We supply motion components under our own label to builders of small production machines, and have them made under contract. Customers want a matched AC servo motor and driver.

1. Output: 750 W at 3000 rpm, 2.39 N m continuously and 7.17 N m for 3 s.
2. Motor mount: 80 mm square flange, four 6.6 mm holes on a 90 mm circle, pilot 70 h7 × 3 mm. Shaft 19 h6, projecting 35 mm, with a 6 × 6 × 25 mm key and an M6 end thread 20 mm deep.
3. The shaft takes 390 N across its middle and 150 N along it. Bearings last 20,000 hours at full speed.
4. Motor: at most 170 mm behind the mounting face and 60 mm above the shaft axis. Driver: at most 75 × 180 × 190 mm, covers shut and cables off. Together at most 5 kg.
5. Supply is single-phase 220 V, 50–60 Hz. Air is 0 to 50 °C. Cabinets are dusty and nobody services the driver.
6. The motor works in dust and oil mist.
7. Position steps of 0.05° or finer. Homing after power-up is acceptable.
8. Stop a 20 kg cm² load from full speed once a minute with nothing added. Customers who stop more often may add equipment outside.
9. Existing cables end in a 25-way D-sub for commands and a three-row 15-way D-sub for feedback. Motor cables are bought by length. Leave a place for a later network port.
10. Settings and faults can be read and changed at the driver without a computer.
11. Fingers must not reach mains terminals in use. Any plastic in the driver's housing is UL 94 V-0. It fixes to a back plate with M5 screws, reached from the front.
12. 10,000 sets a year. This is a mid-priced product: cost matters, but not ahead of reliability.

The designer's answer:

**Torque, shaft load and heat**

1. **Load cases.** 2.39 N m × 314 rad/s = 750 W, so the motor can drive directly. A gearbox would add length and play. The bearings' centres are 98.5 mm apart and the side load acts 31.5 mm ahead of the front one. That bearing therefore carries 390 × 130 / 98.5 = 515 N, and the rear one 125 N.

2. **Two units.** A driver built onto the motor would save cables. But its 53 × 160 × 165 mm body holds 1.4 litres, which is 219 mm of length over an 80 mm square. The whole motor may have only 170 mm. The driver goes in the cabinet.

**Getting 7.17 N m from an 80 mm frame**

3. **Magnetic parts.** A permanent-magnet rotor needs no rotor current, so it heats less than an induction rotor. The stator has twelve teeth and the rotor eight poles. One coil per tooth keeps the end turns below 9 mm insulators; a distributed winding has crossing, longer ends. With a 60 mm stack and a magnet radius of 20.8 mm, rated torque needs 2.39 / (2π × 0.0208² × 0.06) = 14.7 kPa of shear, and peak torque 44 kPa.

4. **Gap and cogging.** The bore is 43 mm and the banded rotor 42 mm, leaving 0.5 mm of running clearance. Twelve slots and eight poles cog every 15°, so the rotor's two halves are turned 7.5° apart to cancel the main ripple. The magnets are bonded and banded with glass fibre.

5. **Winding.** At an estimated 0.53 N m/A, rated torque takes 4.5 A. Four coils share each phase, so the 0.425 mm wire carries 1.13 / 0.142 = 8.0 A/mm². That is high, and relies on the machine's plate drawing heat through the flange.

6. **Holding the stator.** The stack is 0.09 mm larger than its 75 mm bore and is shrunk in. Aluminium grows away from steel by 75 × 11×10⁻⁶ = 0.0008 mm/K, so a hot motor loses most of that grip. Two 3 mm dowels in a notch then take the torque: about 190 N at its peak, or 27 MPa of shear on one alone. They reach only 0.5 mm into the stack, so wear there and in their 2.5 mm wall is to be tested, and longer dowels fitted if it shows.

**Shaft, bearings and position**

7. **Bearings.** A 6204 in the front flange locates the shaft both ways, so the output end stays put as the motor warms. A 6202 floats behind it against a wave washer. At worst an outward pull of 150 N adds to the washer's 60 N, so the front equivalent load is 0.56 × 515 + 2 × 210 = 708 N. With a 12.8 kN rating, life is (12.8 / 0.708)³ = 5,900 million turns, or 33,000 h at 3000 rpm.

8. **Shaft.** C45 steel. Bending at the front bearing is 390 × 31.5 / 785 = 16 MPa. The circlip groove sees 14 MPa, or 57 MPa with a notch factor of 4; C45 endures about 200 MPa.

9. **Frame.** An extruded 6063 housing lies between two A380 castings, clamped by four M4 tie screws. Its corners are notched for the customer's M6 screw heads, with about 0.3 mm to spare, which the extrusion's limits must protect. The wall there is 2.2 mm.

10. **Feedback.** A 2500-line encoder gives 360 / 10,000 = 0.036°. Its commutation tracks let the motor start from any angle. An absolute encoder would cost more to avoid homing, which the buyer accepts. The hub turns on an 8 mm stub to the electrical zero before two set screws fix it.

11. **Sealing and leads.** A lip seal, three O-rings, a gasket and a rubber grommet close the motor. A moulded tray and the outlet hood clamp both 7 mm leads. These end in latching plugs for extension cables.

**A driver without a fan**

12. **Stepped chassis.** A fan would shrink the fins but clog and wear in dust. One 6063 extrusion serves as heat sink, right wall and mounting flange. In front it leaves the full width for 35 mm capacitors. Behind, it steps in to a 5 mm plate for the flat power module, with fins in the space gained. About 0.08 m² of fins at 10 W/m²K gives about 1.2 K/W. An estimated 28 W then brings the plate to 84 °C in 50 °C air. A thermistor derates the driver at 90 °C.

13. **Power stage.** Peak torque takes 15 A rms warm, 21 A at the crest, against a 30 A, 600 V module. Left alone, the 940 µF of capacitors would stay charged long after the mains is off. Three 33 kΩ resistors and a lamp in series bleed them from 400 V to below 60 V in about 215 s, even if they are 20% over their size. A fourth resistor across the lamp keeps this under 290 s if the lamp fails open.

14. **Braking.** A stop releases ½ × 0.00215 × 314² = 106 J, including an estimated 1.5 kg cm² of rotor. Once a minute that is under 2 W. Peak braking power is 7.17 × 314 = 2.25 kW; the 50 Ω resistor takes 380² / 50 = 2.9 kW. A removable link lets an outside resistor take over.

15. **The face.** Twelve terminals lie under a hinged cover, beside the two D-sub sockets and a blanked port. The bus, brake and motor poles see 311 V, and about 380 V while braking. A 300 V strip would fall 80 V short, so this one is specified for 400 V DC. Above it, a light pipe brings the charge lamp's light to the face. Five digits and five keys sit under a lid that opens 118°. The housing's mouldings and covers are V-0 PC-ABS and PC.

**Making 10,000 sets**

- Stator and rotor sheets: 1.2 million of each a year, stamped from 0.5 mm electrical steel.
- Flange, shield and earth bracket: die cast, with about 0.5 mm of stock where fits are machined.
- Housing and chassis: extruded and sawn, then bored or milled. The module's seat is milled flat.
- Shaft: turned, keyed and ground.
- Case, bezel, lid, covers, tray and insulators: injection moulded, with draft; slides form the side openings.
- Liners, wedges, sheets, gasket and labels: die cut.
- Bought: bearings, seals, magnets, encoder, module, capacitors, resistors, charge lamp, light pipe, connectors and screws.

**Assembly and service**

1. Stack the stator, line its slots, fit the insulators, wind, wedge, solder the phase ring and impregnate. Shrink on the housing.
2. Build and balance the rotor, then fix it in the front flange.
3. Join both to the stator, add washer and shield, and tighten the tie screws.
4. Feed the cores through the tray, and connect phases, earth and encoder. Set the electrical zero, then close cover and outlet.
5. Build the driver on its chassis: module, control board, earth bracket, power board. Solder the module only once the board is screwed down, so its pins carry no strain.
6. Screw on the case, press the light pipe into the bezel, snap on the bezel, and fit lid and cover.
7. For service, disconnect the cables and take off the terminal cover, brake link and earth screws. The bezel then unclips; the display cable has slack to lay it aside.

**Check against the brief**

1. Output: 3000 rpm generates about 0.53 × 314 × √6 / 3 = 136 V, against a 311 V bus. Continuous torque in 50 °C air and peak torque are to be tested.
2. Mount and shaft: met, at the stated sizes. The rear shield's corners block a straight key, so the mounting screws need an angled one.
3. Shaft load: met, at 57 MPa against about 200. Bearing fatigue life is 33,000 h against 20,000; grease life in a hot motor is to be tested.
4. Size: met. The motor is 150 mm long (limit 170) and reaches 54 mm above the axis (60). The driver is 66 × 160 × 170 mm over its earth screws (75 × 180 × 190); its open lid reaches 179 mm. Mass is estimated at 4.2 kg (5), to be weighed.
5. Supply and cooling: 220 V gives 311 V, under the capacitors' 400 V. No fan to service; 84 °C at the plate is to be tested. Vents let dust onto the boards, so a coating must be specified. The capacitors' life has still to be worked out.
6. Dust and oil: to be tested. The lead plugs have no seals yet and need them.
7. Position: met, at 0.036° against 0.05°.
8. Braking: average and peak power are met. The resistor also needs a rating for 106 J in 0.1 s, which is not shown; to be tested hot.
9. Connections: met, by 25-way and three-row 15-way sockets. The port is a blanked opening only; its electronics are not designed.
10. Display and keys: met, with five of each.
11. M5 access: met, by 12.5 mm lanes for 8.5 mm heads. V-0: met by mouldings, covers and sheets; labels, terminal strip, connectors, display and key switches still need V-0 grades, and the POM key buttons need another plastic, as POM is not made to V-0. The wire entry is a 5 mm slot; finger access is to be tested.
12. Cost: not costed; parts and tools have still to be priced.

**Weak spots**

- The power plug's 9 A and the phase plug's 13 A are continuous ratings, and peaks reach 15 A for 3 s. Both need a proven peak rating or larger types.
- The terminal strip's maker must confirm its 400 V DC at this pitch before release.
- Braking starts at 380 V, only 20 V below the capacitors' rating, so the driver must read its bus voltage to within 5%.
- A dead charge lamp looks like an empty bus, so the label must still demand a five-minute wait.

design.py (build123d, millimetres) builds the pieces and their assembly, and ends with product, the parts list, where each made piece names the folder of its shop programs. Its other words: bodies: what moves as one, the first standing still; joins: how the copies of a body hold; joints: a tree, each at 0 in the pose drawn; holds_by: the pair that keeps a setting, or hand, or load; cables: drawn only; order: each copy with the way it comes from, and how far; show: about six seconds of the product at work; stands: false if it is held, hung or bolted down; mounted: what a wall, door or bench holds; in_place: wound, tied or threaded where it sits; yearly: how many are made in a year; spec: the ratings, loads, sizes and flows of such a product; drives: what moves each axis; tools: tool points with their payload; tolerances: datums, sizes and fits that matter, by piece. Part 1 of 3:

FILE: design.py
"""750 W AC servo kit: an 80 mm motor with its book-style drive."""

from functools import cache
from math import cos, dist, radians, sin, tan

from build123d import *


# ---- Motor. Z runs rearward from the mounting face and Y points up. ----
FRAME = 80  # standard 80 mm servo flange: 4 x 6.6 on a 90 circle, pilot 70 h7 x 3
FRAME_CORNER = 7
FLANGE_T = 9
BOLT_CIRCLE, BOLT_HOLE = 90, 6.6
PILOT_D, PILOT_H = 70, 3
RECESS_R = (20, 32.8)
RECESS_FLOOR, RIB_TOP, RIB_W = 2.5, -0.5, 5
TIE_AT = (35.3, 21)
TIE_HOLE, TIE_POCKET, TIE_SEAT, TIE_L = 4.5, 8, 4.5, 108
SEAL_D, SEAL_W, SEAL_FLOOR, LIP_D = 35, 7, 4.6, 31
FRONT_BEARING, FRONT_BEARING_Z = (20, 47, 14), 7  # 6204
REAR_BEARING, REAR_BEARING_Z = (15, 35, 11), 107  # 6202
BORE_CLIP_D, BORE_CLIP_T, BORE_CLIP_SLOT = 49.5, 1.75, 1.85  # DIN 472
SHAFT_CLIP_D, SHAFT_CLIP_T, SHAFT_CLIP_SLOT = 19, 1.2, 1.3  # DIN 471
FRONT_HUB_END, WEB_BACK, CORNER_DEPTH = 25.5, 5.2, 5
SPIGOT_L, SPIGOT_PLAY = 5, 0.03
RING_CORD, RING_GROOVE_W, RING_GROOVE_DEPTH, RING_LAND = 1.5, 2.1, 1.2, 1.4  # O-rings
SKIN = 0.5  # machining stock on the castings
LEAD_IN = 0.5

HOUSING_END = 105
HOUSING_NOTCH, HOUSING_WEB = 26, 30.2  # the notch clears the head of an M6 cap screw
GROOVE_FIRST, GROOVE_PITCH, GROOVE_COUNT, GROOVE_W, GROOVE_DEPTH = 12, 3.2, 4, 1.6, 1
PANEL_HALF, PANEL_LINE = 9.3, (0.8, 0.4)
LEDGE_GROOVES, LEDGE_GROOVE = (33.5, 37), (1.4, 0.7)
FRONT_BORE, STATOR_D = 74, 75

SHEET, SHEETS = 0.5, 120  # laminations
STACK_Z = 34
STACK_L = SHEET * SHEETS
STACK_END = STACK_Z + STACK_L
SHRINK_FIT = 0.09
DOWEL_D, DOWEL_L, DOWEL_Z, DOWEL_PLAY = 3, 4, (46, 83), 0.1  # they guide the stack in by its notch, and hold it when the housing is hot
CLOCK_D, CLOCK_L, CLOCK_AT = 2.5, 6, (36.8, 16)  # a pin that lets the shield go on one way only
TEETH, TOOTH_W, STATOR_BORE = 12, 5.5, 43
SHOE_R, SLOT_FLOOR, SLOT_MOUTH = 22.8, 32.5, 2.2
PEG_R, PEG_HOLE, PEGS = 33, 2, 3
LINER_T, LINER_BEND, LINER_OVER = 0.2, 0.3, 2
WEDGE_T, WEDGE_EDGE = 0.25, 3.3  # a film wedge shuts each slot, and reaches to the corners of its liner
INSULATOR_T, INSULATOR_R, INSULATOR_H, CHEEK_H = 2.5, 34.6, 9, 5.3
LUG_R, LUG_W, LUG_PLAY, LUG_ANGLES = (32.8, 34.4), 4, 0.1, (0, 150, 240)  # they centre the phase ring, one way only
COIL_R, COIL_GAP = (23.3, 31.9), 0.9
BOARD_T = 1.6
PHASE_RING_R, PHASE_COPPER_R, COIL_LEAD_R, COIL_LEAD_OFF = (23, 34), (24, 31.5), 30, 1.7  # the copper keeps 3 from the shield
PHASE_CONNECTOR, PHASE_PLUG_H, PHASE_PITCH = (9.7, 7.4, 10), 17.6, 3
PHASE_PIN_D, PHASE_PIN_H, PHASE_PIN_TAIL = 0.9, 8, 0.6
PHASE_PLUG_R, PHASE_PLUG_ANGLE = 26.6, 105  # between two coils, where its pins have room
PHASE_RING_Z = STACK_END + INSULATOR_H

POLES, CORE_D, MAGNET_T, MAGNET_EDGE, STAGGER = 8, 36, 2.8, 0.9, 7.5
CORE_RIB = (1, 0.6)
BAND_D = 42
BALANCE_D, BALANCE_T, BALANCE_HOLES = 41.5, 2, (12, 3, 16)
SHAFT_D, SHAFT_OUT = 19, 35  # 19 h6 with a DIN 6885 key
KEY_W, KEY_L, KEY_FLOOR, KEYWAY_L, KEY_ANGLE = 6, 25, 6, 26, 6
KEYWAY_W = 5.97  # 6 P9
END_THREAD, END_THREAD_L = 6, 20
COLLAR_D, CORE_SEAT, KNURL_FIT, BEARING_FIT = 25, 22, 0.08, 0.01
STUB_D, STUB_Z, SHAFT_END = 8, 124, 146

SHIELD_R, SHIELD_FLANGE_END, SHIELD_END = 44.5, 113, 135
BARREL_R = (32, 36.5)
WEB_Z, WEB_HOLE, WAVE_H, WAVE_SQUEEZE = (119, 122.5), 18, 1.7, 0.3
BOSS_R, BOSS_TOP, BOSS_ANGLES = 28, 124.5, (0, 180, 145)  # encoder spring and earth lug
COVER_SCREW_R, COVER_T, COVER_R, MOTOR_L = 38.8, 3, 29, 150
FRONT_RING, REAR_RING, COVER_RING = 71, 72, 66  # bores of the O-rings
PAD_Y, PAD_POCKET_FLOOR, GASKET_T = 39.2, 33.5, 1
OUTLET_W, OUTLET_Z, OUTLET_EAVE, OUTLET_TOP = 32, (105.5, 134.5), 50.5, 54
OUTLET_WALL, OUTLET_SCREW, OUTLET_SEAT = 2, (12, 120.5), 43
WINDOW_W, WINDOW_Z, WINDOW_R, WINDOW_DEPTH = 13.2, (123, 132.2), 2.5, 10  # the inner plugs pass through it
TRAY_T, TRAY_DEPTH, TRAY_PLAY = 1, 8.4, 0.05
JAW_Z, JAW_W, JAW_T, JAW_BITE = 112, 18, 2, 1  # the leads are clamped between tray and hood
LEAD_D, LEAD_X, LEAD_Y = 7, 4.2, 45
LEAD_GRIP, SERRATED_T = 0.5, 0.4
GROMMET_W, GROMMET_H, GROMMET_NOSE = 18.4, 10, 3
ENCODER_D, ENCODER_Z, HUB_D, HUB_COLLAR_D = 48, (125.8, 141), 12, 14
FLEXURE_R, FLEXURE_T = (18, 21.5), 0.3
SET_SCREW_Z, SET_SCREW_L, SET_SCREW_ANGLES = 143.8, 3, (30, 150)
SIGNAL_CONNECTOR, SIGNAL_PLUG_AT = (10.9, 5, 5), (21, 128.8)  # in the encoder's rim, under the window

# ---- Drive. X runs to the right from its left side, Y rearward from its face, Z up. ----
DRIVE_W, DRIVE_H, DRIVE_D = 53, 160, 165
DRIVE_AT, DRIVE_TURN = (104, -45, 0), 10
WALL = 2.4
SEAM = 18
RAMP = (85, 128, 8)  # where the underside starts to rise, where it ends, and how far
LATCH_Z, LATCH_H, LATCH_Y, PRY_Y = (36, 124), 8, (21.7, 25), 15.5
TONGUE_X, TONGUE_L, LAP_T, LAP_L, BARB = (10, 18), 5, 1.2, 1.5, 0.5
VENT_W, VENT_PITCH, VENT_FIRST, VENT_ROWS = 2.2, 6, 29, ((6, 19), (27, 45))
STEP_Z, STEP_Y = 127.5, 5.5
PIVOT, PIVOT_D, EAR_R, EAR_T, LID_OPEN = (8.7, 156.3), 2.6, 3.6, 1.5, 118
HINGE_PLAY, EAR_SPREAD = 0.25, 0.25  # the lid's ears are springs
GRIP_X, CATCH_W = 15.5, 6
CATCH_T, CATCH_ROOT, CATCH_SLIT, CATCH_NUB = 1.1, 2, 1, 0.35  # the catch is a spring with a nub
DIGITS, KEY_PITCH, KEY_Z, KEY_HOLE = 5, 8.25, 134.5, 4.2
DISPLAY_SIZE, DISPLAY_Z = (42, 10.4, 7.5), 145
DISPLAY_BOARD_Y, DISPLAY_BOARD_SIZE, DISPLAY_SCREW = 13.5, (44, 127.2, 157.2), (18, 153.8)
POLES_ON_STRIP, POLE_PITCH, POLE_FIRST, POLE_X, POLE_FLOOR, POLE_W = 12, 8.25, 20.9, 15, 8.3, 7
BAY_X, BAY_Z, BAY_RIBS, BAY_RIB_Y = 29.6, (15, 117.5), (3, 7), 3.6
COVER_PIVOT, COVER_OPEN = (26.3, 3.4), 110
COVER_ROD, KNUCKLES, COVER_PLAY = 2, (1, 10), 0.3
FINGER_W, FINGER_T, FINGER_BARB, NOTCH_Y = 2.2, 0.9, 0.4, 5.9  # a finger at each end of the cover snaps into the bezel
LINK_POLES, LINK_D, LINK_X, LINK_T = (3, 4), 2.8, 2.4, 0.6  # the link from B to D
SOCKET_X, SOCKET_Y, SOCKET_OVER_BOARD = 38.5, 3.6, 6.3
CONTROL_SOCKET = (63.1, 47.04)  # height of its middle, span of its posts: DB-25 to IEC 60807
ENCODER_SOCKET = (20.5, 24.99)  # DE-15 to IEC 60807
BLANK_X, BLANK_Z = (31.6, 46.5), (90.7, 123.2)
EARTH_X, EARTH_Z, EARTH_PLATE, EARTH_FACE = (6.5, 16.2), 7.2, (2.8, 8.6), -0.1
EARTH_T, EARTH_DEPTH, EARTH_JOG, EARTH_FOOT_Y, EARTH_FOOT_Z = 4, 6.8, (62, 92), (106, 116), 17.5
LABEL_T = 0.2
RATING_LABEL = (69, 38, 92.5, 107)  # width, height, and its middle in Y and Z
LABEL_WELL = (75, 42, 0.3)  # the rating label lies in it
SERIAL_LABEL = (70, 28.5, 93, 49.5)
TEST_LABEL = (22, 6.5, 93, 79.5)
MODEL_LABEL = (35, 6, 153.9)
NAMEPLATE = (17.4, 48, 62)

PLATE_X, STEP_WALL_Y, REAR_WALL_Y, REAR_LAP_X = (22.6, 27.6), (98, 101), 161, 34  # chassis
FIN_FIRST, FIN_PITCH, FINS, FIN_T, FIN_X = 111, 10, 5, (2.6, 1.8), 66
SIDE_FIN_FIRST, SIDE_FIN_PITCH, SIDE_FINS = 44.5, 11, 5
SEAT_STOCK, PASTE_T = 0.4, 0.1  # the plate is milled flat for the module
RAIL_X, RAIL_Y, RAIL_W = 47.2, (36, 60), 8
MOUNT_X, MOUNT_SLOT, DRIVER_LANE = 59.5, (5.5, 9), (53.5, 12.5)  # open slots for M5 beside the body, each with a straight lane from the front
CASE_SCREWS = ((30, 18), (30, 148))
POWER_X, CONTROL_X = 9, 30.6  # undersides of the boards
POWER_BOARD = (18, 160, 13, 156)  # from and to in Y and Z
CONTROL_BOARD = (5, 64.5, 4, 126.5)
FRONT_POSTS = ((36, 18), (36, 122), (60, 70))
REAR_POSTS = ((156, 18), (156, 151))
MODULE_AT, MODULE_SIZE, MODULE_SPAN = (126, 70), (34, 85, 5.7), 80
CAPACITORS, CAPACITOR_SIZE = ((81.5, 57), (81.5, 89)), (30, 35)
HEADER_AT, HEADER_PINS = (52, 122), 8
STRIP_PIN_Y, SUPPLY_AT, SOCKET_LOCKS = 22.5, (54, 138.4), (9.12, 10.89)
RESISTOR_Y, RESISTOR_Z, RESISTOR_SIZE = (106, 146), 146, (32, 15, 7)
RESISTOR_PLUG_AT, CONTROL_PLUG_AT, DISPLAY_PLUG_AT = (92, 114.5), (22, 120), (0, 153.3)
THERMISTOR_AT, THERMISTOR_PLUG_AT, THERMISTOR_CONNECTOR = (126, 121), (26, 99), (5.9, 4.5, 6)
DISPLAY_CONNECTOR, RESISTOR_CONNECTOR, CONTACT_H = (11.9, 4.5, 6), (11.9, 6, 7), 1.5
LAMP_AT, LAMP_H, LIGHT_PIPE = (21, 121.5), 4, (3, 14)  # the charge lamp, its lens's height over the power board, and the pipe from it to the face
BLEED_Y, BLEED_Z, BLEED_SIZE = 83, (127, 133, 139, 145), (6.3, 3.2, 0.6)
FILM_T = 0.25
SHUT_OFF = tan(radians(3.5))  # the lean of edges along which a mould's halves shut on each other

TACT_SWITCH_W = 6  # body, both ways
TACT_SWITCH_H = 9.5  # height of the button's top over the board
TACT_SWITCH_HB = 3.5  # height of the body over the board
TACT_SWITCH_BUTTON = 3.5  # button diameter
TACT_SWITCH_RIM = 9.5  # height of the button's round part; below H if a square head for a cap stands on it
TACT_SWITCH_SQ = 0.0  # side of the square head, 0 if none
TACT_SWITCH_PX = 6.5  # terminals apart along x, middle of hole or pad
TACT_SWITCH_PY = 4.5  # terminals apart along y
TACT_SWITCH_LEG = 0.7  # terminal width
TACT_SWITCH_PIN = 3.5  # terminal length below the board's top, 0 for surface mount
TACT_SWITCH_SPAN = 7  # width over the terminals

MOTOR = Plane(origin=(0, 0, FRAME / 2), x_dir=(-1, 0, 0), z_dir=(0, 1, 0)).location
ROTOR = MOTOR * Rot(0, 0, KEY_ANGLE)
DRIVE = Location(DRIVE_AT, (0, 0, DRIVE_TURN))
LID = DRIVE * Pos(0, *PIVOT) * Rot(-LID_OPEN, 0, 0) * Pos(0, -PIVOT[0], -PIVOT[1])
ENCODER_PLUG = Plane(origin=(8, 26, 107), x_dir=(1, 1, 0), z_dir=(1, -1, -0.05)).location
POWER_PLUG = Plane(origin=(31.5, 25, 92), x_dir=(6, 5, 0), z_dir=(5, -6, -0.9)).location
PHASE_SEAT = Rot(0, 0, PHASE_PLUG_ANGLE - 90) * Pos(0, PHASE_PLUG_R, PHASE_RING_Z + BOARD_T)
SIGNAL_SEAT = Pos(0, *SIGNAL_PLUG_AT) * Rot(-90, 0, 0)
CUT = Mode.SUBTRACT


def turned(point, angle):
    x, y = point
    return x * cos(radians(angle)) - y * sin(radians(angle)), x * sin(radians(angle)) + y * cos(radians(angle))


def polar(radius, angle):
    return turned((radius, 0), angle)


TIES = [turned(TIE_AT, 90 * k) for k in range(4)]
BOLTS = [polar(BOLT_CIRCLE / 2, 45 + 90 * k) for k in range(4)]
COVER_SCREWS = [polar(COVER_SCREW_R, 45 + 90 * k) for k in range(4)]
BOSSES = [polar(BOSS_R, a) for a in BOSS_ANGLES]
LEADS = [(side * LEAD_X, LEAD_Y) for side in (-1, 1)]
PHASE_WAYS = [(x * PHASE_PITCH / 2, y * PHASE_PITCH / 2) for x, y in ((1, 1), (-1, 1), (-1, -1), (1, -1))]  # U, V, W and a blank
KEYS_X = [DRIVE_W / 2 + KEY_PITCH * (k - (DIGITS - 1) / 2) for k in range(DIGITS)]
POLES_Z = [POLE_FIRST + POLE_PITCH * k for k in range(POLES_ON_STRIP)]
BARRIERS_Z = [POLE_FIRST + POLE_PITCH * (k - 0.5) for k in range(POLES_ON_STRIP + 1)]
BAY_ENDS = list(zip(BAY_Z, (1, -1)))  # each with the way inward
JACK_POSTS_Z = [z + side * span / 2 for z, span in (CONTROL_SOCKET, ENCODER_SOCKET) for side in (-1, 1)]
MODULE_SCREWS = [(MODULE_AT[0], MODULE_AT[1] + side * MODULE_SPAN / 2) for side in (-1, 1)]
PLATE_HOLES = [*REAR_POSTS, THERMISTOR_AT, *[(y, RESISTOR_Z) for y in RESISTOR_Y], *[(y, EARTH_FOOT_Z) for y in EARTH_FOOT_Y]]


def outline(points, plane=Plane.XY):
    """A sketch of a polygon; a third number rounds that corner."""
    with BuildSketch(plane) as sketch:
        Polygon(*[p[:2] for p in points], align=None)
        for radius in sorted({p[2] for p in points if len(p) > 2}):
            corners = [p[:2] for p in points if len(p) > 2 and p[2] == radius]
            fillet([v for v in sketch.vertices() if any(dist((v.X, v.Y), c) < 1e-4 for c in corners)], radius)
    return sketch.sketch


def oblong(u0, u1, v0, v1, *radius):
    return [(u0, v0, *radius), (u1, v0, *radius), (u1, v1, *radius), (u0, v1, *radius)]


def at_x(x):
    """A sketch plane across X, drawn in Y and Z."""
    return Plane.YZ.offset(x)


def at_y(y):
    """A sketch plane across Y, drawn in X and Z; it extrudes toward -Y."""
    return Plane.XZ.offset(-y)


def at_z(z):
    return Plane.XY.offset(z)


def block(x0, x1, y0, y1, z0, z1, mode=Mode.ADD):
    extrude(outline(oblong(x0, x1, y0, y1), at_z(min(z0, z1))), abs(z1 - z0), dir=(0, 0, 1), mode=mode)


def lathe(profile, mode=Mode.ADD):
    revolve(outline(profile, Plane.XZ), Axis.Z, mode=mode)


def rounds(plane, places, diameter, length, mode=Mode.ADD, taper=0):
    """Pins, bosses or holes from a plane."""
    with BuildSketch(plane) as sketch:
        with Locations(*places):
            Circle(diameter / 2)
    extrude(sketch.sketch, length, mode=mode, taper=taper)


def spigot(diameter, root, way):
    """The turned outline of a spigot with its O-ring groove, from the root to the tip."""
    r, floor = (diameter - SPIGOT_PLAY) / 2, diameter / 2 - RING_GROOVE_DEPTH
    steps = [(r, 0), (r, RING_LAND), (floor, RING_LAND), (floor, RING_LAND + RING_GROOVE_W), (r, RING_LAND + RING_GROOVE_W), (r, SPIGOT_L - LEAD_IN), (r - LEAD_IN, SPIGOT_L)]
    return [(radius, root + way * z) for radius, z in steps]


# ---- Motor: made pieces ----
def corner_pockets(z, bore, outside):
    """Pockets that core the corners of the two ends out; they lie under the housing."""
    edge, ledge = FRAME / 2 - 1.4, HOUSING_NOTCH - 0.6
    with BuildSketch() as pocket:
        Polygon(*oblong(14, ledge, 14, edge), align=None)
        Circle(bore / 2 + 0.7, mode=CUT)
        Circle(outside, mode=Mode.INTERSECT)
        fillet(pocket.vertices(), 0.8)
    return [Pos(0, 0, z) * pocket.sketch.rotate(Axis.Z, 90 * k) for k in range(4)]


@cache
def flange_casting():
    parting, spigot_end, seat_r = FLANGE_T + SKIN, FLANGE_T + SPIGOT_L, FRONT_BEARING[1] / 2
    with BuildPart() as recess:
        lathe([(RECESS_R[0] - 0.1, -PILOT_H - 1), (RECESS_R[0] + 0.7, RECESS_FLOOR, 1.5), (RECESS_R[1] - 0.7, RECESS_FLOOR, 1.5), (RECESS_R[1] + 0.1, -PILOT_H - 1)])
        for angle in (45, 135):
            rib = [(-RIB_W / 2, RIB_TOP, 1), (RIB_W / 2, RIB_TOP, 1), (RIB_W / 2 + 0.8, RECESS_FLOOR + 1), (-RIB_W / 2 - 0.8, RECESS_FLOOR + 1)]
            extrude(outline(rib, Plane.XZ.rotated((0, 0, angle))), FRAME / 2, both=True, mode=CUT)
    with BuildPart() as casting:
        extrude(outline(oblong(-FRAME / 2, FRAME / 2, -FRAME / 2, FRAME / 2, FRAME_CORNER), at_z(parting)), -FLANGE_T - 2 * SKIN, taper=1.5)
        lathe([(0, -PILOT_H), (PILOT_D / 2 + 0.4, -PILOT_H), (PILOT_D / 2 + 0.6, 0), (FRONT_BORE / 2 + 0.6, parting), (FRONT_BORE / 2 + 0.4, spigot_end), (0, spigot_end)])
        lathe([(0, WEB_BACK), (33.9, WEB_BACK, 1), (34.4, spigot_end), (0, spigot_end)], CUT)
        lathe([(0, WEB_BACK - 1), (29.5, WEB_BACK - 1), (29.5, WEB_BACK), (28, WEB_BACK, 1.2), (27.2, FRONT_HUB_END), (0, FRONT_HUB_END)])
        add(recess.part, mode=CUT)
        lathe([(0, -PILOT_H), (SEAL_D / 2 - 0.3, -PILOT_H), (SEAL_D / 2 - 0.8, SEAL_FLOOR - SKIN), (LIP_D / 2 - 0.3, SEAL_FLOOR - SKIN), (LIP_D / 2 - SKIN, FRONT_BEARING_Z + SKIN),
               (seat_r - 1, FRONT_BEARING_Z + SKIN), (seat_r - 0.3, FRONT_HUB_END), (0, FRONT_HUB_END)], CUT)
        for quarter in range(4):
            x, y = TIE_AT
            pocket = [(x - TIE_POCKET / 2, y - TIE_POCKET / 2, TIE_POCKET / 2 - 0.1), (FRAME / 2 + 2, y - TIE_POCKET / 2), (FRAME / 2 + 2, y + TIE_POCKET / 2), (x - TIE_POCKET / 2, y + TIE_POCKET / 2, TIE_POCKET / 2 - 0.1)]
            extrude(outline(pocket, at_z(TIE_SEAT).rotated((0, 0, 90 * quarter))), -TIE_SEAT - SKIN, taper=-3, mode=CUT)
        for pocket in corner_pockets(parting, FRONT_BORE, FRAME):
            extrude(pocket, -CORNER_DEPTH, taper=3, mode=CUT)
        rounds(at_z(-SKIN), BOLTS, BOLT_HOLE - 0.3, FLANGE_T + 2 * SKIN, CUT, taper=3)
    return casting.part


def flange_front_cut():
    """What the lathe takes off the front: face and pilot, then the seal's bore."""
    face = [(PILOT_D / 2 - 0.4, -PILOT_H), (PILOT_D / 2, -PILOT_H + 0.4), (PILOT_D / 2, 0), (FRAME, 0), (FRAME, -PILOT_H)]
    bore = [(SEAL_D / 2 + 0.6, -PILOT_H), (SEAL_D / 2, -PILOT_H + 0.6), (SEAL_D / 2, SEAL_FLOOR), (LIP_D / 2, SEAL_FLOOR), (LIP_D / 2, FRONT_BEARING_Z + 1), (0, FRONT_BEARING_Z + 1), (0, -PILOT_H)]
    return face, bore


def make_front_flange():
    seat_r, clip_z = FRONT_BEARING[1] / 2, FRONT_BEARING_Z + FRONT_BEARING[2]
    with BuildPart() as flange:
        add(flange_casting())
        for profile in flange_front_cut():
            lathe(profile, CUT)
        lathe([(FRAME, FLANGE_T), *spigot(FRONT_BORE, FLANGE_T, 1), (FRAME, FLANGE_T + SPIGOT_L)], CUT)
        lathe([(0, FRONT_BEARING_Z), (seat_r, FRONT_BEARING_Z), (seat_r, clip_z), (BORE_CLIP_D / 2, clip_z), (BORE_CLIP_D / 2, clip_z + BORE_CLIP_SLOT), (seat_r, clip_z + BORE_CLIP_SLOT),
               (seat_r, FRONT_HUB_END - LEAD_IN), (seat_r + LEAD_IN, FRONT_HUB_END), (0, FRONT_HUB_END)], CUT)
        rounds(at_z(0), BOLTS, BOLT_HOLE, FLANGE_T, CUT)
        rounds(at_z(0), TIES, TIE_HOLE, FLANGE_T, CUT)
    return flange.part


def housing_section():
    """The extruded outline: one eighth, mirrored and turned."""
    half = FRAME / 2
    grooves = [(PANEL_HALF, *PANEL_LINE), *[(GROOVE_FIRST + GROOVE_PITCH * k, GROOVE_W, GROOVE_DEPTH) for k in range(GROOVE_COUNT)]]
    eighth = [p for y, w, d in grooves for p in ((half, y - w / 2), (half - d, y - w / 4), (half - d, y + w / 4), (half, y + w / 2))]
    eighth.append((half, HOUSING_NOTCH, 0.5))
    w, d = LEDGE_GROOVE
    eighth += [p for x in LEDGE_GROOVES[::-1] for p in ((x + w / 2, HOUSING_NOTCH), (x + w / 4, HOUSING_NOTCH - d), (x - w / 4, HOUSING_NOTCH - d), (x - w / 2, HOUSING_NOTCH))]
    eighth.append((HOUSING_WEB, HOUSING_NOTCH, 2))
    quarter = eighth + [(p[1], p[0], *p[2:]) for p in eighth[::-1]]
    return [(*turned(p[:2], 90 * k), *p[2:]) for k in range(4) for p in quarter]


def make_housing():
    front, seat = FRONT_BORE / 2, STATOR_D / 2
    with BuildPart() as housing:
        extrude(outline(housing_section(), at_z(FLANGE_T)), HOUSING_END - FLANGE_T)
        lathe([(0, FLANGE_T), (front + LEAD_IN, FLANGE_T), (front, FLANGE_T + 1), (front, STACK_Z), (seat, STACK_Z), (seat, HOUSING_END - 1), (seat + LEAD_IN, HOUSING_END), (0, HOUSING_END)], CUT)
        rounds(at_z(FLANGE_T), TIES, TIE_HOLE, HOUSING_END - FLANGE_T, CUT)
        rounds(at_y(FRAME / 2), [(0, z) for z in DOWEL_Z], DOWEL_D - 0.02, DOWEL_L, CUT)  # under the nameplate
        rounds(at_z(HOUSING_END), [CLOCK_AT], CLOCK_D - 0.02, -CLOCK_L / 2, CUT)
    return housing.part


def pad_pockets():
    """Pockets that core the outlet's pad out, before and behind each screw."""
    (x, z), (front, back) = OUTLET_SCREW, OUTLET_Z
    return [oblong(*across, *along, 1.2) for across in ((-x - 1.5, -x + 3), (x - 3, x + 1.5)) for along in ((front + 6, z - 3), (z + 3, back - 3))]


def wire_window(inset=0.0):
    """The way for the cores through the outlet's pad, in X and Z."""
    return oblong(inset - WINDOW_W / 2, WINDOW_W / 2 - inset, WINDOW_Z[0] + inset, WINDOW_Z[1] - inset, WINDOW_R - inset)


@cache
def shield_casting():
    parting, tip, back = HOUSING_END - SKIN, HOUSING_END - SPIGOT_L, SHIELD_END + SKIN
    seat_r, hub_tip, floor = REAR_BEARING[1] / 2, REAR_BEARING_Z - 1, REAR_BEARING_Z + REAR_BEARING[2] + WAVE_H
    with BuildPart() as casting:
        with BuildSketch(at_z(parting)):
            Rectangle(FRAME, FRAME)
            Circle(SHIELD_R, mode=Mode.INTERSECT)
        extrude(amount=SHIELD_FLANGE_END - parting, taper=1.5)
        lathe([(0, tip), (STATOR_D / 2 + 0.4, tip), (STATOR_D / 2 + 0.6, parting), (BARREL_R[1] + 0.5, parting), (BARREL_R[1], back), (0, back)])
        extrude(outline(oblong(-OUTLET_W / 2 - 0.5, OUTLET_W / 2 + 0.5, 20, FRAME / 2 - 0.05, 1), at_z(SHIELD_FLANGE_END)), back - SHIELD_FLANGE_END, taper=1)  # the outlet's pad
        rounds(at_z(SHIELD_FLANGE_END), COVER_SCREWS, 8, back - SHIELD_FLANGE_END, taper=1.2)
        lathe([(0, tip), (34.9, tip), (34.5, 109, 1), (32.4, 110.5, 1), (31.9, WEB_Z[0], 1.5), (21.8, WEB_Z[0], 1.5), (21.2, hub_tip), (seat_r - 0.3, hub_tip), (seat_r - 0.9, floor - SKIN),
               (WEB_HOLE / 2 - 0.3, floor - SKIN), (WEB_HOLE / 2 - 0.5, WEB_Z[1]), (BARREL_R[0] - 0.6, WEB_Z[1], 1.5), (BARREL_R[0], back), (0, back)], CUT)
        rounds(at_z(WEB_Z[1]), BOSSES, 7.6, BOSS_TOP - WEB_Z[1], taper=5)
        for pocket in corner_pockets(parting, STATOR_D, SHIELD_R - 1.8):
            extrude(pocket, CORNER_DEPTH, taper=3, mode=CUT)
        for pocket in pad_pockets():
            extrude(outline(pocket, at_y(FRAME / 2)), FRAME / 2 - PAD_POCKET_FLOOR, taper=3, mode=CUT)
        half, reach = PHASE_CONNECTOR[0] / 2, PHASE_CONNECTOR[1] / 2 + 0.4
        passage = outline(oblong(PHASE_PLUG_R - reach, PHASE_PLUG_R + reach, -half, half, 1), at_z(WEB_Z[1]).rotated((0, 0, PHASE_PLUG_ANGLE)))
        for length in (2, WEB_Z[0] - WEB_Z[1] - 1.5):  # the phase plug goes in through the web
            extrude(passage, length, taper=-2, mode=CUT)
    return casting.part


def make_rear_shield():
    seat_r, hub_tip, floor = REAR_BEARING[1] / 2, REAR_BEARING_Z - 1, REAR_BEARING_Z + REAR_BEARING[2] + WAVE_H
    with BuildPart() as shield:
        add(shield_casting())
        lathe([(FRAME, HOUSING_END), *spigot(STATOR_D, HOUSING_END, -1), (FRAME, HOUSING_END - SPIGOT_L)], CUT)
        lathe([(0, hub_tip), (seat_r + LEAD_IN, hub_tip), (seat_r + 0.01, hub_tip + LEAD_IN), (seat_r + 0.01, floor), (WEB_HOLE / 2, floor), (WEB_HOLE / 2, WEB_Z[1]), (0, WEB_Z[1])], CUT)
        block(-FRAME, FRAME, -FRAME, FRAME, SHIELD_END, MOTOR_L, CUT)
        block(-FRAME, FRAME, PAD_Y, FRAME, HOUSING_END, MOTOR_L, CUT)
        rounds(at_z(HOUSING_END), TIES, 4, SHIELD_FLANGE_END - HOUSING_END, CUT)
        rounds(at_z(BOSS_TOP), BOSSES, 3, WEB_Z[0] - BOSS_TOP - 1, CUT)
        rounds(at_z(SHIELD_END), COVER_SCREWS, 3, -8, CUT)
        rounds(at_z(HOUSING_END), [CLOCK_AT], CLOCK_D + 0.2, CLOCK_L / 2 + 1, CUT)
        extrude(outline(wire_window(), at_y(PAD_Y)), WINDOW_DEPTH, mode=CUT)
        rounds(at_y(PAD_Y), [(side * OUTLET_SCREW[0], OUTLET_SCREW[1]) for side in (-1, 1)], 3, 7, CUT)
    return shield.part


def make_encoder_cover():
    groove, lip = COVER_RING / 2 - 0.2, SHIELD_END + COVER_T
    with BuildPart() as cover:
        with BuildSketch(at_z(SHIELD_END)):
            Circle(BARREL_R[1])
            with Locations(*COVER_SCREWS):
                Circle(3.6)
        extrude(amount=COVER_T, taper=1)
        lathe([(0, lip), (COVER_R + 0.3, lip), (COVER_R, MOTOR_L, 4), (0, MOTOR_L)])
        lathe([(0, SHIELD_END), (COVER_R - 2, SHIELD_END), (COVER_R - 2.3, MOTOR_L - 2.3, 1.7), (0, MOTOR_L - 2.3)], CUT)
        lathe([(groove - 0.05, SHIELD_END), (groove, SHIELD_END + RING_GROOVE_DEPTH), (groove + RING_GROOVE_W, SHIELD_END + RING_GROOVE_DEPTH), (groove + RING_GROOVE_W + 0.05, SHIELD_END)], CUT)
        lathe([(BARREL_R[0] - 1.8, SHIELD_END), (BARREL_R[0] - 1.7, SHIELD_END - 1.5), (BARREL_R[0] - 0.5, SHIELD_END - 1.5), (BARREL_R[0] - 0.2, SHIELD_END)])  # pilot
        rounds(at_z(SHIELD_END), COVER_SCREWS, 3.4, COVER_T, CUT)
    return cover.part


def outlet_room(inset):
    """The hood's outside, or the room that lies inset from it."""
    half, base = OUTLET_W / 2 - inset, FRAME / 2
    front, back = OUTLET_Z[0] + inset, OUTLET_Z[1] - inset
    with BuildPart() as room:
        extrude(outline(oblong(-half, half, front, back, 3 - inset), at_y(base)), -(OUTLET_TOP - base), taper=2)
        roof = [(-20, base), (20, base), (20, OUTLET_EAVE - 1.5 - inset), (7, OUTLET_TOP - inset, 12), (-7, OUTLET_TOP - inset, 12), (-20, OUTLET_EAVE - 1.5 - inset)]
        extrude(outline(roof, at_z(front - 1)), back - front + 2, mode=Mode.INTERSECT)
        for side in (-1, 1):
            x, z, r = *OUTLET_SCREW, 3.3 + inset
            well = [(side * (x - r), z - r, r - 0.1), (side * 22, z - r), (side * 22, z + r), (side * (x - r), z + r, r - 0.1)]
            extrude(outline(well, at_y(base if inset else OUTLET_SEAT)), -16, taper=-1.5, mode=CUT)
    return room.part


def grommet_face(half, top):
    return [(-half, FRAME / 2), (half, FRAME / 2), (half - 0.3, top, 3), (-half + 0.3, top, 3)]


def jaw(face, root):
    """A rib with a notch for each lead; the two jaws leave less room than the jackets take."""
    rib = oblong(-JAW_W / 2, JAW_W / 2, JAW_Z - JAW_T / 2, JAW_Z + JAW_T / 2)
    extrude(outline(rib, at_y(root)), root - face, taper=1.5)
    rounds(at_z(JAW_Z - JAW_T / 2), LEADS, LEAD_D - JAW_BITE, JAW_T, CUT)


def tray_outline(grow, ahead=0.0):
    """The tray's floor in X and Z: wide under the jaw, narrow between the outlet's screws."""
    wide, narrow, back = JAW_W / 2 + 0.3 + grow, WINDOW_W / 2 - TRAY_PLAY + grow, WINDOW_Z[1] - TRAY_PLAY + grow
    front, step = JAW_Z - JAW_T + 0.2 - grow - ahead, JAW_Z + JAW_T + grow
    half = [(wide, front, 0.8), (wide, step, 0.8), (narrow, step, 0.8), (narrow, back, WINDOW_R - TRAY_PLAY + grow)]
    return [*half, *[(-x, z, r) for x, z, r in half[::-1]]]


def tray_bore():
    with BuildPart() as bore:
        extrude(outline(wire_window(TRAY_T - 0.1), at_y(PAD_Y + TRAY_T)), TRAY_T + TRAY_DEPTH, taper=0.6)
    return bore.part


def make_cable_outlet():
    screws = [(side * OUTLET_SCREW[0], OUTLET_SCREW[1]) for side in (-1, 1)]
    with BuildPart() as hood:
        add(outlet_room(0))
        add(outlet_room(OUTLET_WALL), mode=CUT)
        extrude(outline(grommet_face(GROMMET_W / 2, FRAME / 2 + GROMMET_H), at_z(OUTLET_Z[0] - 1)), OUTLET_WALL + 2, mode=CUT)
        rounds(at_y(FRAME / 2), screws, 5.6, FRAME / 2 - PAD_Y, taper=3)  # these stop on the pad and set the gasket's squeeze
        rounds(at_y(PAD_Y), screws, 3.4, PAD_Y - OUTLET_SEAT, CUT)
        jaw(LEAD_Y + JAW_BITE / 2, OUTLET_TOP - OUTLET_WALL + 0.4)
    return hood.part


def make_lead_tray():
    """It lines the window, lies under the cores, and is the lower jaw of the leads' clamp"""
    with BuildPart() as tray:
        extrude(outline(tray_outline(0), at_y(PAD_Y)), -TRAY_T)
        extrude(outline(wire_window(TRAY_PLAY), at_y(PAD_Y)), TRAY_DEPTH, taper=0.6)
        add(tray_bore(), mode=CUT)
        jaw(LEAD_Y - JAW_BITE / 2, PAD_Y + TRAY_T)
    return tray.part


def make_lead_grommet():
    inside = OUTLET_Z[0] + OUTLET_WALL + 0.5
    with BuildPart() as grommet:
        extrude(outline(grommet_face(GROMMET_W / 2 + 0.15, FRAME / 2 + GROMMET_H + 0.3), at_z(OUTLET_Z[0] - GROMMET_NOSE)), inside - OUTLET_Z[0] + GROMMET_NOSE)
        extrude(outline(grommet_face(GROMMET_W / 2 + 1.5, FRAME / 2 + GROMMET_H + 0.8), at_z(inside)), 1.5)  # collar behind the wall
        rounds(at_z(OUTLET_Z[0] - GROMMET_NOSE), LEADS, LEAD_D - LEAD_GRIP, 10, CUT)
    return grommet.part


def gasket_shapes():
    """Outline, window and screw holes of the gasket, about the outlet's screws."""
    front, back = (z - OUTLET_SCREW[1] for z in OUTLET_Z)
    window = [(x, z - OUTLET_SCREW[1], r) for x, z, r in tray_outline(0.2, 0.6)]  # with room for the mark of the tray's gate
    return oblong(-OUTLET_W / 2 - 2, OUTLET_W / 2 + 2, front, back, 3), window, [(-OUTLET_SCREW[0], 0), (OUTLET_SCREW[0], 0)], 5.8


def make_outlet_gasket():
    edge, window, holes, diameter = gasket_shapes()
    with BuildPart() as gasket:
        extrude(outline(edge), GASKET_T)
        extrude(outline(window), GASKET_T, mode=CUT)
        rounds(Plane.XY, holes, diameter, GASKET_T, CUT)
    return gasket.part


def slot_corners(inset=0.0):
    """The slot that lies along X, from one shoe round to the other."""
    pitch, side = 360 / TEETH, TOOTH_W / 2 + inset
    low = [turned(p, -pitch / 2) for p in ((SHOE_R + inset, side), (SLOT_FLOOR - inset, side))]
    return [*low, ((SLOT_FLOOR - inset) / cos(radians(pitch / 2)), 0), *[(x, -y) for x, y in low[::-1]]]


def shoe_tip(inset, mouth):
    half = radians(180 / TEETH)
    return (SHOE_R + inset - mouth / 2 * sin(half)) / cos(half), -mouth / 2


def slot_outline():
    x, y = shoe_tip(0, SLOT_MOUTH)
    return [(STATOR_BORE / 2 - 1, y), (x, y), *[(*p, 0.4) for p in slot_corners()], (x, -y), (STATOR_BORE / 2 - 1, -y)]


def dowel_notch():
    half = (DOWEL_D + DOWEL_PLAY) / 2
    return oblong(-half, half, FRAME / 2 - DOWEL_L - 0.2, STATOR_D / 2 + 0.5, 0.25)


def make_stator_lamination():
    with BuildPart() as lamination:
        with BuildSketch():
            Circle((STATOR_D + SHRINK_FIT) / 2)
            Circle(STATOR_BORE / 2, mode=CUT)
            for k in range(TEETH):
                add(outline(slot_outline()), rotation=(k + 0.5) * 360 / TEETH, mode=CUT)
            add(outline(dowel_notch()), mode=CUT)
            with PolarLocations(PEG_R, PEGS):
                Circle(PEG_HOLE / 2, mode=CUT)
        extrude(amount=SHEET)
    return lamination.part


def liner_line(inset, radius):
    x, y = shoe_tip(inset, SLOT_MOUTH - 2 * inset * sin(radians(180 / TEETH)))
    return [(x, y), *[(*p, radius) for p in slot_corners(inset)], (x, -y)]


def make_slot_liner():
    inner = liner_line(LINER_T, LINER_BEND)
    x, y = inner[0]
    dx, dy = polar(LINER_T, -180 / TEETH)
    outer = liner_line(0, LINER_BEND + LINER_T)[1:-1]
    with BuildPart() as liner:
        extrude(outline([(x - dx, y - dy), *outer, (x - dx, dy - y), *inner[::-1]]), STACK_L + 2 * LINER_OVER)
    return liner.part


def wedge_line(inset):
    """One face of the wedge: it lies on the liner's two ends, across the slot's mouth."""
    half = 180 / TEETH
    x, y = turned((SHOE_R + LINER_T + inset, WEDGE_EDGE), -half)
    return [(x, y), ((SHOE_R + LINER_T + inset) / cos(radians(half)), 0, LINER_BEND + inset), (x, -y)]


def make_slot_wedge():
    with BuildPart() as wedge:
        extrude(outline([*wedge_line(WEDGE_T), *wedge_line(0)[::-1]]), STACK_L + 2 * LINER_OVER)
    return wedge.part


def make_end_insulator():
    """It follows the slots' outline, so that the liners' ends stand up inside it."""
    pitch, side = 360 / TEETH, TOOTH_W / 2 - 0.05
    inner = [polar((SLOT_FLOOR + 0.05) / cos(radians(pitch / 2)), (k + 0.5) * pitch) for k in range(TEETH)]
    with BuildPart() as insulator:
        rounds(Plane.XY, [(0, 0)], 2 * INSULATOR_R, INSULATOR_H, taper=0.7)
        extrude(outline(inner), INSULATOR_H, taper=-0.5, mode=CUT)
        for k in range(TEETH):
            tooth = Plane.XY.rotated((0, 0, k * pitch))
            saddle = [(-side, 0), (side, 0), (side - 0.05, INSULATOR_T, 1), (-side + 0.05, INSULATOR_T, 1)]
            extrude(outline(saddle, Plane.YZ.rotated((0, 0, k * pitch)).offset(SHOE_R - 0.5)), SLOT_FLOOR - SHOE_R + 1)
            extrude(outline(oblong(SHOE_R - 1.2, SHOE_R - 0.05, -4.4, 4.4), tooth), CHEEK_H, taper=0.7)
        for angle in LUG_ANGLES:
            extrude(outline(oblong(*LUG_R, -LUG_W / 2, LUG_W / 2, 0.6), at_z(INSULATOR_H).rotated((0, 0, angle))), BOARD_T, taper=6)
        rounds(Plane.XY, [polar(PEG_R, k * 360 / PEGS) for k in range(PEGS)], PEG_HOLE - 0.15, -2.5, taper=2)
    return insulator.part


def core_outline():
    w, h = CORE_RIB
    return oblong(CORE_D / 2 - 1, CORE_D / 2 + h, -w / 2, w / 2, 0.25)


def make_rotor_lamination():
    with BuildPart() as lamination:
        with BuildSketch():
            Circle(CORE_D / 2)
            for k in range(POLES):
                add(outline(core_outline()), rotation=(k + 0.5) * 360 / POLES)
            Circle(CORE_SEAT / 2, mode=CUT)
        extrude(amount=SHEET)
    return lamination.part


def make_balance_ring():
    count, diameter, radius = BALANCE_HOLES
    with BuildPart() as ring:
        with BuildSketch():
            Circle(BALANCE_D / 2)
            Circle(CORE_SEAT / 2, mode=CUT)
            with PolarLocations(radius, count):
                Circle(diameter / 2, mode=CUT)  # for balancing putty
        extrude(amount=BALANCE_T)
    return ring.part


def shaft_profile():
    """Radius and station, from the output end to the encoder's."""
    out, front, rear = SHAFT_D / 2, (FRONT_BEARING[0] + BEARING_FIT) / 2, (REAR_BEARING[0] + BEARING_FIT) / 2
    core, stub, c = (CORE_SEAT + KNURL_FIT) / 2, STUB_D / 2 - 0.01, LEAD_IN
    collar, core_end = FRONT_BEARING_Z + FRONT_BEARING[2], STACK_END + BALANCE_T + 1.5
    clip = FRONT_BEARING_Z - SHAFT_CLIP_SLOT
    return [(out - c, -SHAFT_OUT), (out, -SHAFT_OUT + c), (out, -PILOT_H - 1), (front, -PILOT_H), (front, clip), (SHAFT_CLIP_D / 2, clip), (SHAFT_CLIP_D / 2, FRONT_BEARING_Z), (front, FRONT_BEARING_Z),
            (front, collar), (COLLAR_D / 2, collar), (COLLAR_D / 2, STACK_Z - BALANCE_T), (core, STACK_Z - BALANCE_T), (core, core_end - 1), (core - 1, core_end), (core - 1, REAR_BEARING_Z),
            (rear, REAR_BEARING_Z), (rear, STUB_Z - 1), (rear - c, STUB_Z), (stub, STUB_Z), (stub, SHAFT_END - c), (stub - c, SHAFT_END)]


def make_shaft():
    with BuildPart() as shaft:
        lathe([(0, -SHAFT_OUT), *shaft_profile(), (0, SHAFT_END)])
        with BuildSketch(at_x(KEY_FLOOR)):
            with Locations((0, -SHAFT_OUT)):
                SlotOverall(2 * KEYWAY_L, KEYWAY_W, rotation=90)
        extrude(amount=KEY_W, mode=CUT)
        rounds(at_z(-SHAFT_OUT), [(0, 0)], END_THREAD, END_THREAD_L, CUT)
    return shaft.part


def coil_ends():
    """Start and finish of each coil on the phase ring."""
    return [[turned((COIL_LEAD_R, side * COIL_LEAD_OFF), k * 360 / TEETH) for side in (-1, 1)] for k in range(TEETH)]


def phase_ring_edge():
    """The ring's outside, with a notch for each lug of the insulator."""
    half = LUG_W / 2 + LUG_PLAY
    with BuildSketch() as edge:
        Circle(PHASE_RING_R[1])
        for angle in LUG_ANGLES:
            add(outline(oblong(LUG_R[0] - LUG_PLAY, LUG_R[1] + 2, -half, half, 0.6)), rotation=angle, mode=CUT)
    return edge.sketch


def phase_pins():
    return [turned((x, PHASE_PLUG_R + y), PHASE_PLUG_ANGLE - 90) for x, y in PHASE_WAYS]


def make_phase_ring():
    with BuildPart() as board:
        extrude(phase_ring_edge(), BOARD_T)
        rounds(Plane.XY, [(0, 0)], 2 * PHASE_RING_R[0], BOARD_T, CUT)
        rounds(Plane.XY, [p for pair in coil_ends() for p in pair], 0.9, BOARD_T, CUT)
        rounds(Plane.XY, phase_pins(), 1, BOARD_T, CUT)
    return board.part


# ---- Motor: bought pieces ----
def make_coil():
    """One tooth's winding, about the middle of the stack."""
    side, end = TOOTH_W / 2 + LINER_T + 0.03, STACK_L / 2 + INSULATOR_T + 0.03
    halves = [r * tan(radians(180 / TEETH)) - COIL_GAP for r in COIL_R]
    with BuildPart() as coil:
        loft([outline(oblong(-h, h, -end - h + side, end + h - side, h - 1.5), at_x(r)) for r, h in zip(COIL_R, halves)])
        extrude(outline(oblong(-side, side, -end, end, 0.5), at_x(COIL_R[0])), COIL_R[1] - COIL_R[0], mode=CUT)
        rounds(at_z(end), [(COIL_LEAD_R, -COIL_LEAD_OFF), (COIL_LEAD_R, COIL_LEAD_OFF)], 0.8, INSULATOR_H - INSULATOR_T + BOARD_T + 0.8)
    return coil.part


def make_magnet():
    inner, half = CORE_D / 2 + 0.02, 180 / POLES - 1.8
    with BuildPart() as magnet:
        with BuildSketch():
            with BuildLine():
                ThreePointArc(polar(inner, -half), (inner, 0), polar(inner, half))
                Line(polar(inner, half), polar(inner + MAGNET_EDGE, half))
                ThreePointArc(polar(inner + MAGNET_EDGE, half), (CORE_D / 2 + MAGNET_T, 0), polar(inner + MAGNET_EDGE, -half))
                Line(polar(inner + MAGNET_EDGE, -half), polar(inner, -half))
            make_face()
        extrude(amount=STACK_L / 2)
    return magnet.part


def make_ring(bore, outside, height):
    with BuildPart() as ring:
        lathe(oblong(bore / 2, outside / 2, 0, height))
    return ring.part


def make_rotor_band():
    return make_ring(CORE_D + 2 * MAGNET_T, BAND_D, STACK_L + 2 * BALANCE_T)


def make_bearing_rings(size, split):
    bore, outside, width = size
    race = [(0, 0), (0, 0.3 * width), (1.2, 0.4 * width), (1.2, 0.6 * width), (0, 0.7 * width), (0, width)]  # the balls' track
    with BuildPart() as inner:
        lathe([(bore / 2, 0), *[(split / 2 + r, z) for r, z in race], (bore / 2, width)])
    with BuildPart() as outer:
        lathe([(outside / 2, 0), *[(split / 2 + 0.1 + r, z) for r, z in race], (outside / 2, width)])
    return inner.part, outer.part


def make_shaft_seal():
    r, h, w = FRONT_BEARING[0] / 2, (SEAL_D - FRONT_BEARING[0]) / 2, SEAL_W
    ring = [(0.93, 0), (1, 0.1), (1, 0.9), (0.93, 1), (0.76, 1), (0.72, 0.95), (0.72, 0.28)]
    lip = [(0.3, 0.28), (0.25, 0.42), (0.3, 0.56), (0.3, 0.76), (0.36, 0.8), (0.36, 0.88), (0.3, 0.95), (0.23, 0.95), (0, 0.72), (0.205, 0.28), (0.22, 0.2), (0, 0.1), (0, 0.04), (0.22, 0)]
    with BuildPart() as seal:
        lathe([*[(r + a * h, b * w) for a, b in ring], *[(r + a * w, b * w) for a, b in lip]])
    return seal.part


def make_bore_circlip():
    outer = BORE_CLIP_D / 2
    with BuildPart() as ring:
        with BuildSketch():
            Circle(outer)
            with Locations((0, -0.9)):
                Circle(outer - 3.5, mode=CUT)
            with Locations((-6.1, -20), (6.1, -20)):
                Circle(2.6)
                Circle(1.25, mode=CUT)
            Rectangle(7.3, 2 * outer, align=(Align.CENTER, Align.MAX), mode=CUT)
        extrude(amount=BORE_CLIP_T)
    return ring.part


def make_shaft_circlip():
    inner = SHAFT_CLIP_D / 2
    with BuildPart() as ring:
        with BuildSketch():
            with Locations((0, 0.5)):
                Circle(inner + 2.1)
            with Locations((-3.8, -10.8), (3.8, -10.8)):
                Circle(2)
                Circle(1, mode=CUT)
            Circle(inner, mode=CUT)
            Rectangle(3.6, 3 * inner, align=(Align.CENTER, Align.MAX), mode=CUT)
        extrude(amount=SHAFT_CLIP_T)
    return ring.part


def make_wave_washer():
    thick, rise = 0.4, (WAVE_H + WAVE_SQUEEZE - 0.4) / 2
    edges = [Edge.make_spline([(*polar(r, a), rise + rise * cos(radians(3 * a))) for a in range(0, 360, 10)], periodic=True) for r in (14.5, 17.3)]
    with BuildPart() as washer:
        extrude(Face.make_surface_from_curves(*edges), amount=thick, dir=(0, 0, 1))
    return washer.part


def make_o_ring(bore):
    with BuildPart() as ring:
        Torus((bore + RING_CORD) / 2, RING_CORD / 2)
    return ring.part


def make_dowel(diameter, length):
    r, c = diameter / 2, diameter / 10
    with BuildPart() as dowel:
        lathe([(0, 0), (r - c, 0), (r, c), (r, length - c), (r - c, length), (0, length)])
    return dowel.part


def make_serrated_washer():
    with BuildPart() as washer:
        with BuildSketch():
            Circle(3)
            Circle(1.6, mode=CUT)
            with PolarLocations(3, 9):
                Rectangle(1.4, 0.3, mode=CUT)
        extrude(amount=SERRATED_T)
    return washer.part


def make_key():
    with BuildPart() as key:
        with BuildSketch():
            SlotOverall(KEY_L, KEY_W)
        extrude(amount=KEY_W)
        chamfer(key.edges().group_by(Axis.Z)[0] + key.edges().group_by(Axis.Z)[-1], 0.3)
    return key.part


def make_encoder_body():
    (front, back), (inner, outer), bore = ENCODER_Z, FLEXURE_R, HUB_D / 2 + 0.1
    (length, width, height), (y, z) = SIGNAL_CONNECTOR, SIGNAL_PLUG_AT
    with BuildPart() as body:
        lathe([(bore, front), (ENCODER_D / 2, front), (ENCODER_D / 2, back, 2), (bore, back)])
        with BuildSketch(at_z(BOSS_TOP)):  # a ring spring keeps it from turning; four free arcs give along the shaft, about 5 N a millimetre
            SlotCenterToCenter(2 * BOSS_R, 6.4)
            Circle(outer)
            Circle(inner, mode=CUT)
            with Locations(*BOSSES[:2]):
                Circle(1.7, mode=CUT)
        extrude(amount=FLEXURE_T)
        rounds(at_z(BOSS_TOP + FLEXURE_T), [(0, side * (inner + outer) / 2) for side in (-1, 1)], 3, front - BOSS_TOP - FLEXURE_T)  # its two rivets
        block(-length / 2, length / 2, y, y + height, z - width / 2, z + width / 2, CUT)
        add(SIGNAL_SEAT * make_wire_socket(*SIGNAL_CONNECTOR))
    return body.part

def make_encoder_hub():
    """Hollow right through: it finds its own place along the shaft, and is turned to the magnets before its screws are set."""
    front, collar, end = ENCODER_Z[0], ENCODER_Z[1] + 0.3, SHAFT_END + 0.5
    with BuildPart() as hub:
        lathe([(STUB_D / 2, front), (HUB_D / 2, front), (HUB_D / 2, collar), (HUB_COLLAR_D / 2, collar), (HUB_COLLAR_D / 2, end), (STUB_D / 2, end)])
        for angle in SET_SCREW_ANGLES:
            rounds(Plane.YZ.rotated((0, 0, angle)), [(0, SET_SCREW_Z)], 3, HUB_COLLAR_D / 2, CUT)
    return hub.part


def make_set_screw():
    with BuildPart() as screw:
        lathe([(0, -SET_SCREW_L), (1.15, -SET_SCREW_L), (1.5, 0.35 - SET_SCREW_L), (1.5, 0), (0, 0)])
        with BuildSketch():
            RegularPolygon(0.75, 6, major_radius=False)
        extrude(amount=-1.2, mode=CUT)
    return screw.part


def make_earth_lug():
    with BuildPart() as lug:
        with BuildSketch():
            Circle(2.85)
            with Locations((2.4, 0)):
                Rectangle(4.8, 2.8)
            Circle(1.6, mode=CUT)
        extrude(amount=0.75)
        rounds(at_x(4.2), [(0, 1.65)], 3.3, 4.8)
        rounds(at_x(4.2), [(0, 1.65)], 1.8, 4.8, CUT)
    return lug.part


def make_phase_socket():
    with BuildPart() as socket:
        add(make_wire_socket(*PHASE_CONNECTOR))
        rounds(Plane.XY, PHASE_WAYS, PHASE_PIN_D, CONTACT_H, CUT)
    return socket.part


def make_phase_pin():
    """A contact of the socket, from its solder tail up to the crimp of its core"""
    with BuildPart() as pin:
        rounds(at_z(PHASE_PIN_H), [(0, 0)], PHASE_PIN_D, -PHASE_PIN_H - BOARD_T - PHASE_PIN_TAIL)
    return pin.part


def make_phase_plug():
    length, width, _ = PHASE_CONNECTOR
    with BuildPart() as plug:
        block(-length / 2 + 0.78, length / 2 - 0.78, -width / 2 + 0.78, width / 2 - 0.78, 1.5, PHASE_PLUG_H)
        block(-0.9, 0.9, 0, width / 2, 3, PHASE_PLUG_H - 2)  # key and latch
        rounds(at_z(PHASE_PLUG_H), PHASE_WAYS, 2, PHASE_PIN_H - PHASE_PLUG_H, CUT)  # the cores go in to their crimps
        rounds(Plane.XY, PHASE_WAYS, PHASE_PIN_D, PHASE_PIN_H, CUT)  # its contacts close on the pins
    return plug.part


def make_lead_plug(columns, rows):
    """A latching plug of 4.14 pitch in its backshell; the lead comes in at the origin."""
    pitch, neck, shell, body, tip = 4.14, 8, 19, 30, 40
    w, h = columns * pitch / 2 + 0.5, rows * pitch / 2 + 0.5
    places = [((i - (columns - 1) / 2) * pitch, (j - (rows - 1) / 2) * pitch) for i in range(columns) for j in range(rows)]
    with BuildPart() as plug:
        loft([outline(oblong(-a, a, -b, b, 1), at_z(z)) for a, b, z in ((5.5, 5.5, 0), (6, 5.8, neck), (w + 1.5, h + 1.5, shell - 3), (w + 1.5, h + 1.5, shell))], ruled=True)
        block(-w, w, -h, h, shell, body)
        for x, y in places:
            extrude(outline(oblong(x - 1.75, x + 1.75, y - 1.75, y + 1.75, 0.8), at_z(body)), tip - body)
        rounds(at_z(tip), places, 2.3, -8, CUT)
        rounds(Plane.XY, [(0, 0)], LEAD_D, neck, CUT)
        latch = [(w - 0.5, 24), (w + 1.4, 24), (w + 1.4, 20.5), (w + 2.6, 20.5), (w + 2.6, 35), (w + 0.6, 35.5), (w + 0.6, 33.5), (w + 1.4, 33.5), (w + 1.4, 26.5), (w - 0.5, 26.5)]
        extrude(outline(latch, at_y(2)), 4)
    return plug.part


def make_cap_screw(d, length):
    head, key = {3: (5.5, 2.5), 4: (7, 3)}[d]
    with BuildPart() as screw:
        lathe([(0, -length), (0.38 * d, -length), (d / 2, -length + 0.12 * d), (d / 2, 0), (head / 2, 0), (head / 2, 0.9 * d), (0.45 * head, d), (0, d)])
        with BuildSketch(at_z(d)):
            RegularPolygon(key / 2, 6, major_radius=False)
        extrude(amount=-0.55 * d, mode=CUT)
    return screw.part


def cross_recess(top, span, depth):
    for plane in (Plane.XZ, Plane.YZ):
        extrude(outline([(-span / 2, top), (-span / 6, top - depth), (span / 6, top - depth), (span / 2, top)], plane), span / 9, both=True, mode=CUT)


def make_pan_screw(d, length, washer=None):
    head, high = {2.2: (4.2, 1.8), 3: (5.6, 2.4), 4: (8, 3.1)}[d]
    point = (0.1 * d, 0.8 * d) if d < 3 else (0.38 * d, 0.12 * d)
    with BuildPart() as screw:
        lathe([(0, -length), (point[0], -length), (d / 2, -length + point[1]), (d / 2, 0), (head / 2, 0), (head / 2, 0.45 * high), (0.43 * head, 0.8 * high), (0.3 * head, high), (0, high)])
        cross_recess(high, 0.56 * head, 0.6 * high)
        if washer:
            block(-washer / 2, washer / 2, -washer / 2, washer / 2, -0.8, 0)
    return screw.part


def make_countersunk_screw():
    with BuildPart() as screw:
        lathe([(0, -6), (1.2, -6), (1.5, -5.7), (1.5, -1.86), (3.36, 0), (0, 0)])
        with BuildSketch():
            RegularPolygon(1, 6, major_radius=False)
        extrude(amount=-1.3, mode=CUT)
    return screw.part


# ---- Drive: made pieces ----
def fin(foot, y, root):
    tip = FIN_T[1] / 2
    return [(foot, y - root, 1.2), (FIN_X, y - tip, 0.8), (FIN_X, y + tip, 0.8), (foot, y + root, 1.2)]


def chassis_section():
    """As extruded, with stock on the module's plate."""
    inner, left, right, rebate = DRIVE_W - WALL, PLATE_X[0] - SEAT_STOCK, PLATE_X[1], DRIVE_D - WALL
    points = [(inner, SEAM), (DRIVE_W - LAP_T, SEAM), (DRIVE_W - LAP_T, SEAM + LAP_L), (DRIVE_W, SEAM + LAP_L)]
    for k in range(SIDE_FINS):
        points += fin(DRIVE_W, SIDE_FIN_FIRST + SIDE_FIN_PITCH * k, FIN_T[1] / 2 + 0.2)
    points += [*fin(DRIVE_W, sum(STEP_WALL_Y) / 2, (STEP_WALL_Y[1] - STEP_WALL_Y[0]) / 2)[:3], (DRIVE_W, STEP_WALL_Y[1]), (right, STEP_WALL_Y[1], 1.5)]
    for k in range(FINS):
        points += fin(right, FIN_FIRST + FIN_PITCH * k, FIN_T[0] / 2)
    points += [(right, REAR_WALL_Y - 2.5, 1), (REAR_LAP_X + 2, REAR_WALL_Y - 2.5, 1), (REAR_LAP_X + 4.5, REAR_WALL_Y, 1), (FIN_X, REAR_WALL_Y, 0.8), (FIN_X, DRIVE_D, 0.8),
               (REAR_LAP_X, DRIVE_D), (REAR_LAP_X, rebate), (left, rebate - 0.1), (left, STEP_WALL_Y[0], 0.8), (inner, STEP_WALL_Y[0], 0.5)]
    for y in RAIL_Y[::-1]:
        points += [(inner, y + RAIL_W / 2, 1), (RAIL_X, y + RAIL_W / 2, 0.5), (RAIL_X, y - RAIL_W / 2, 0.5), (inner, y - RAIL_W / 2, 1)]
    return points
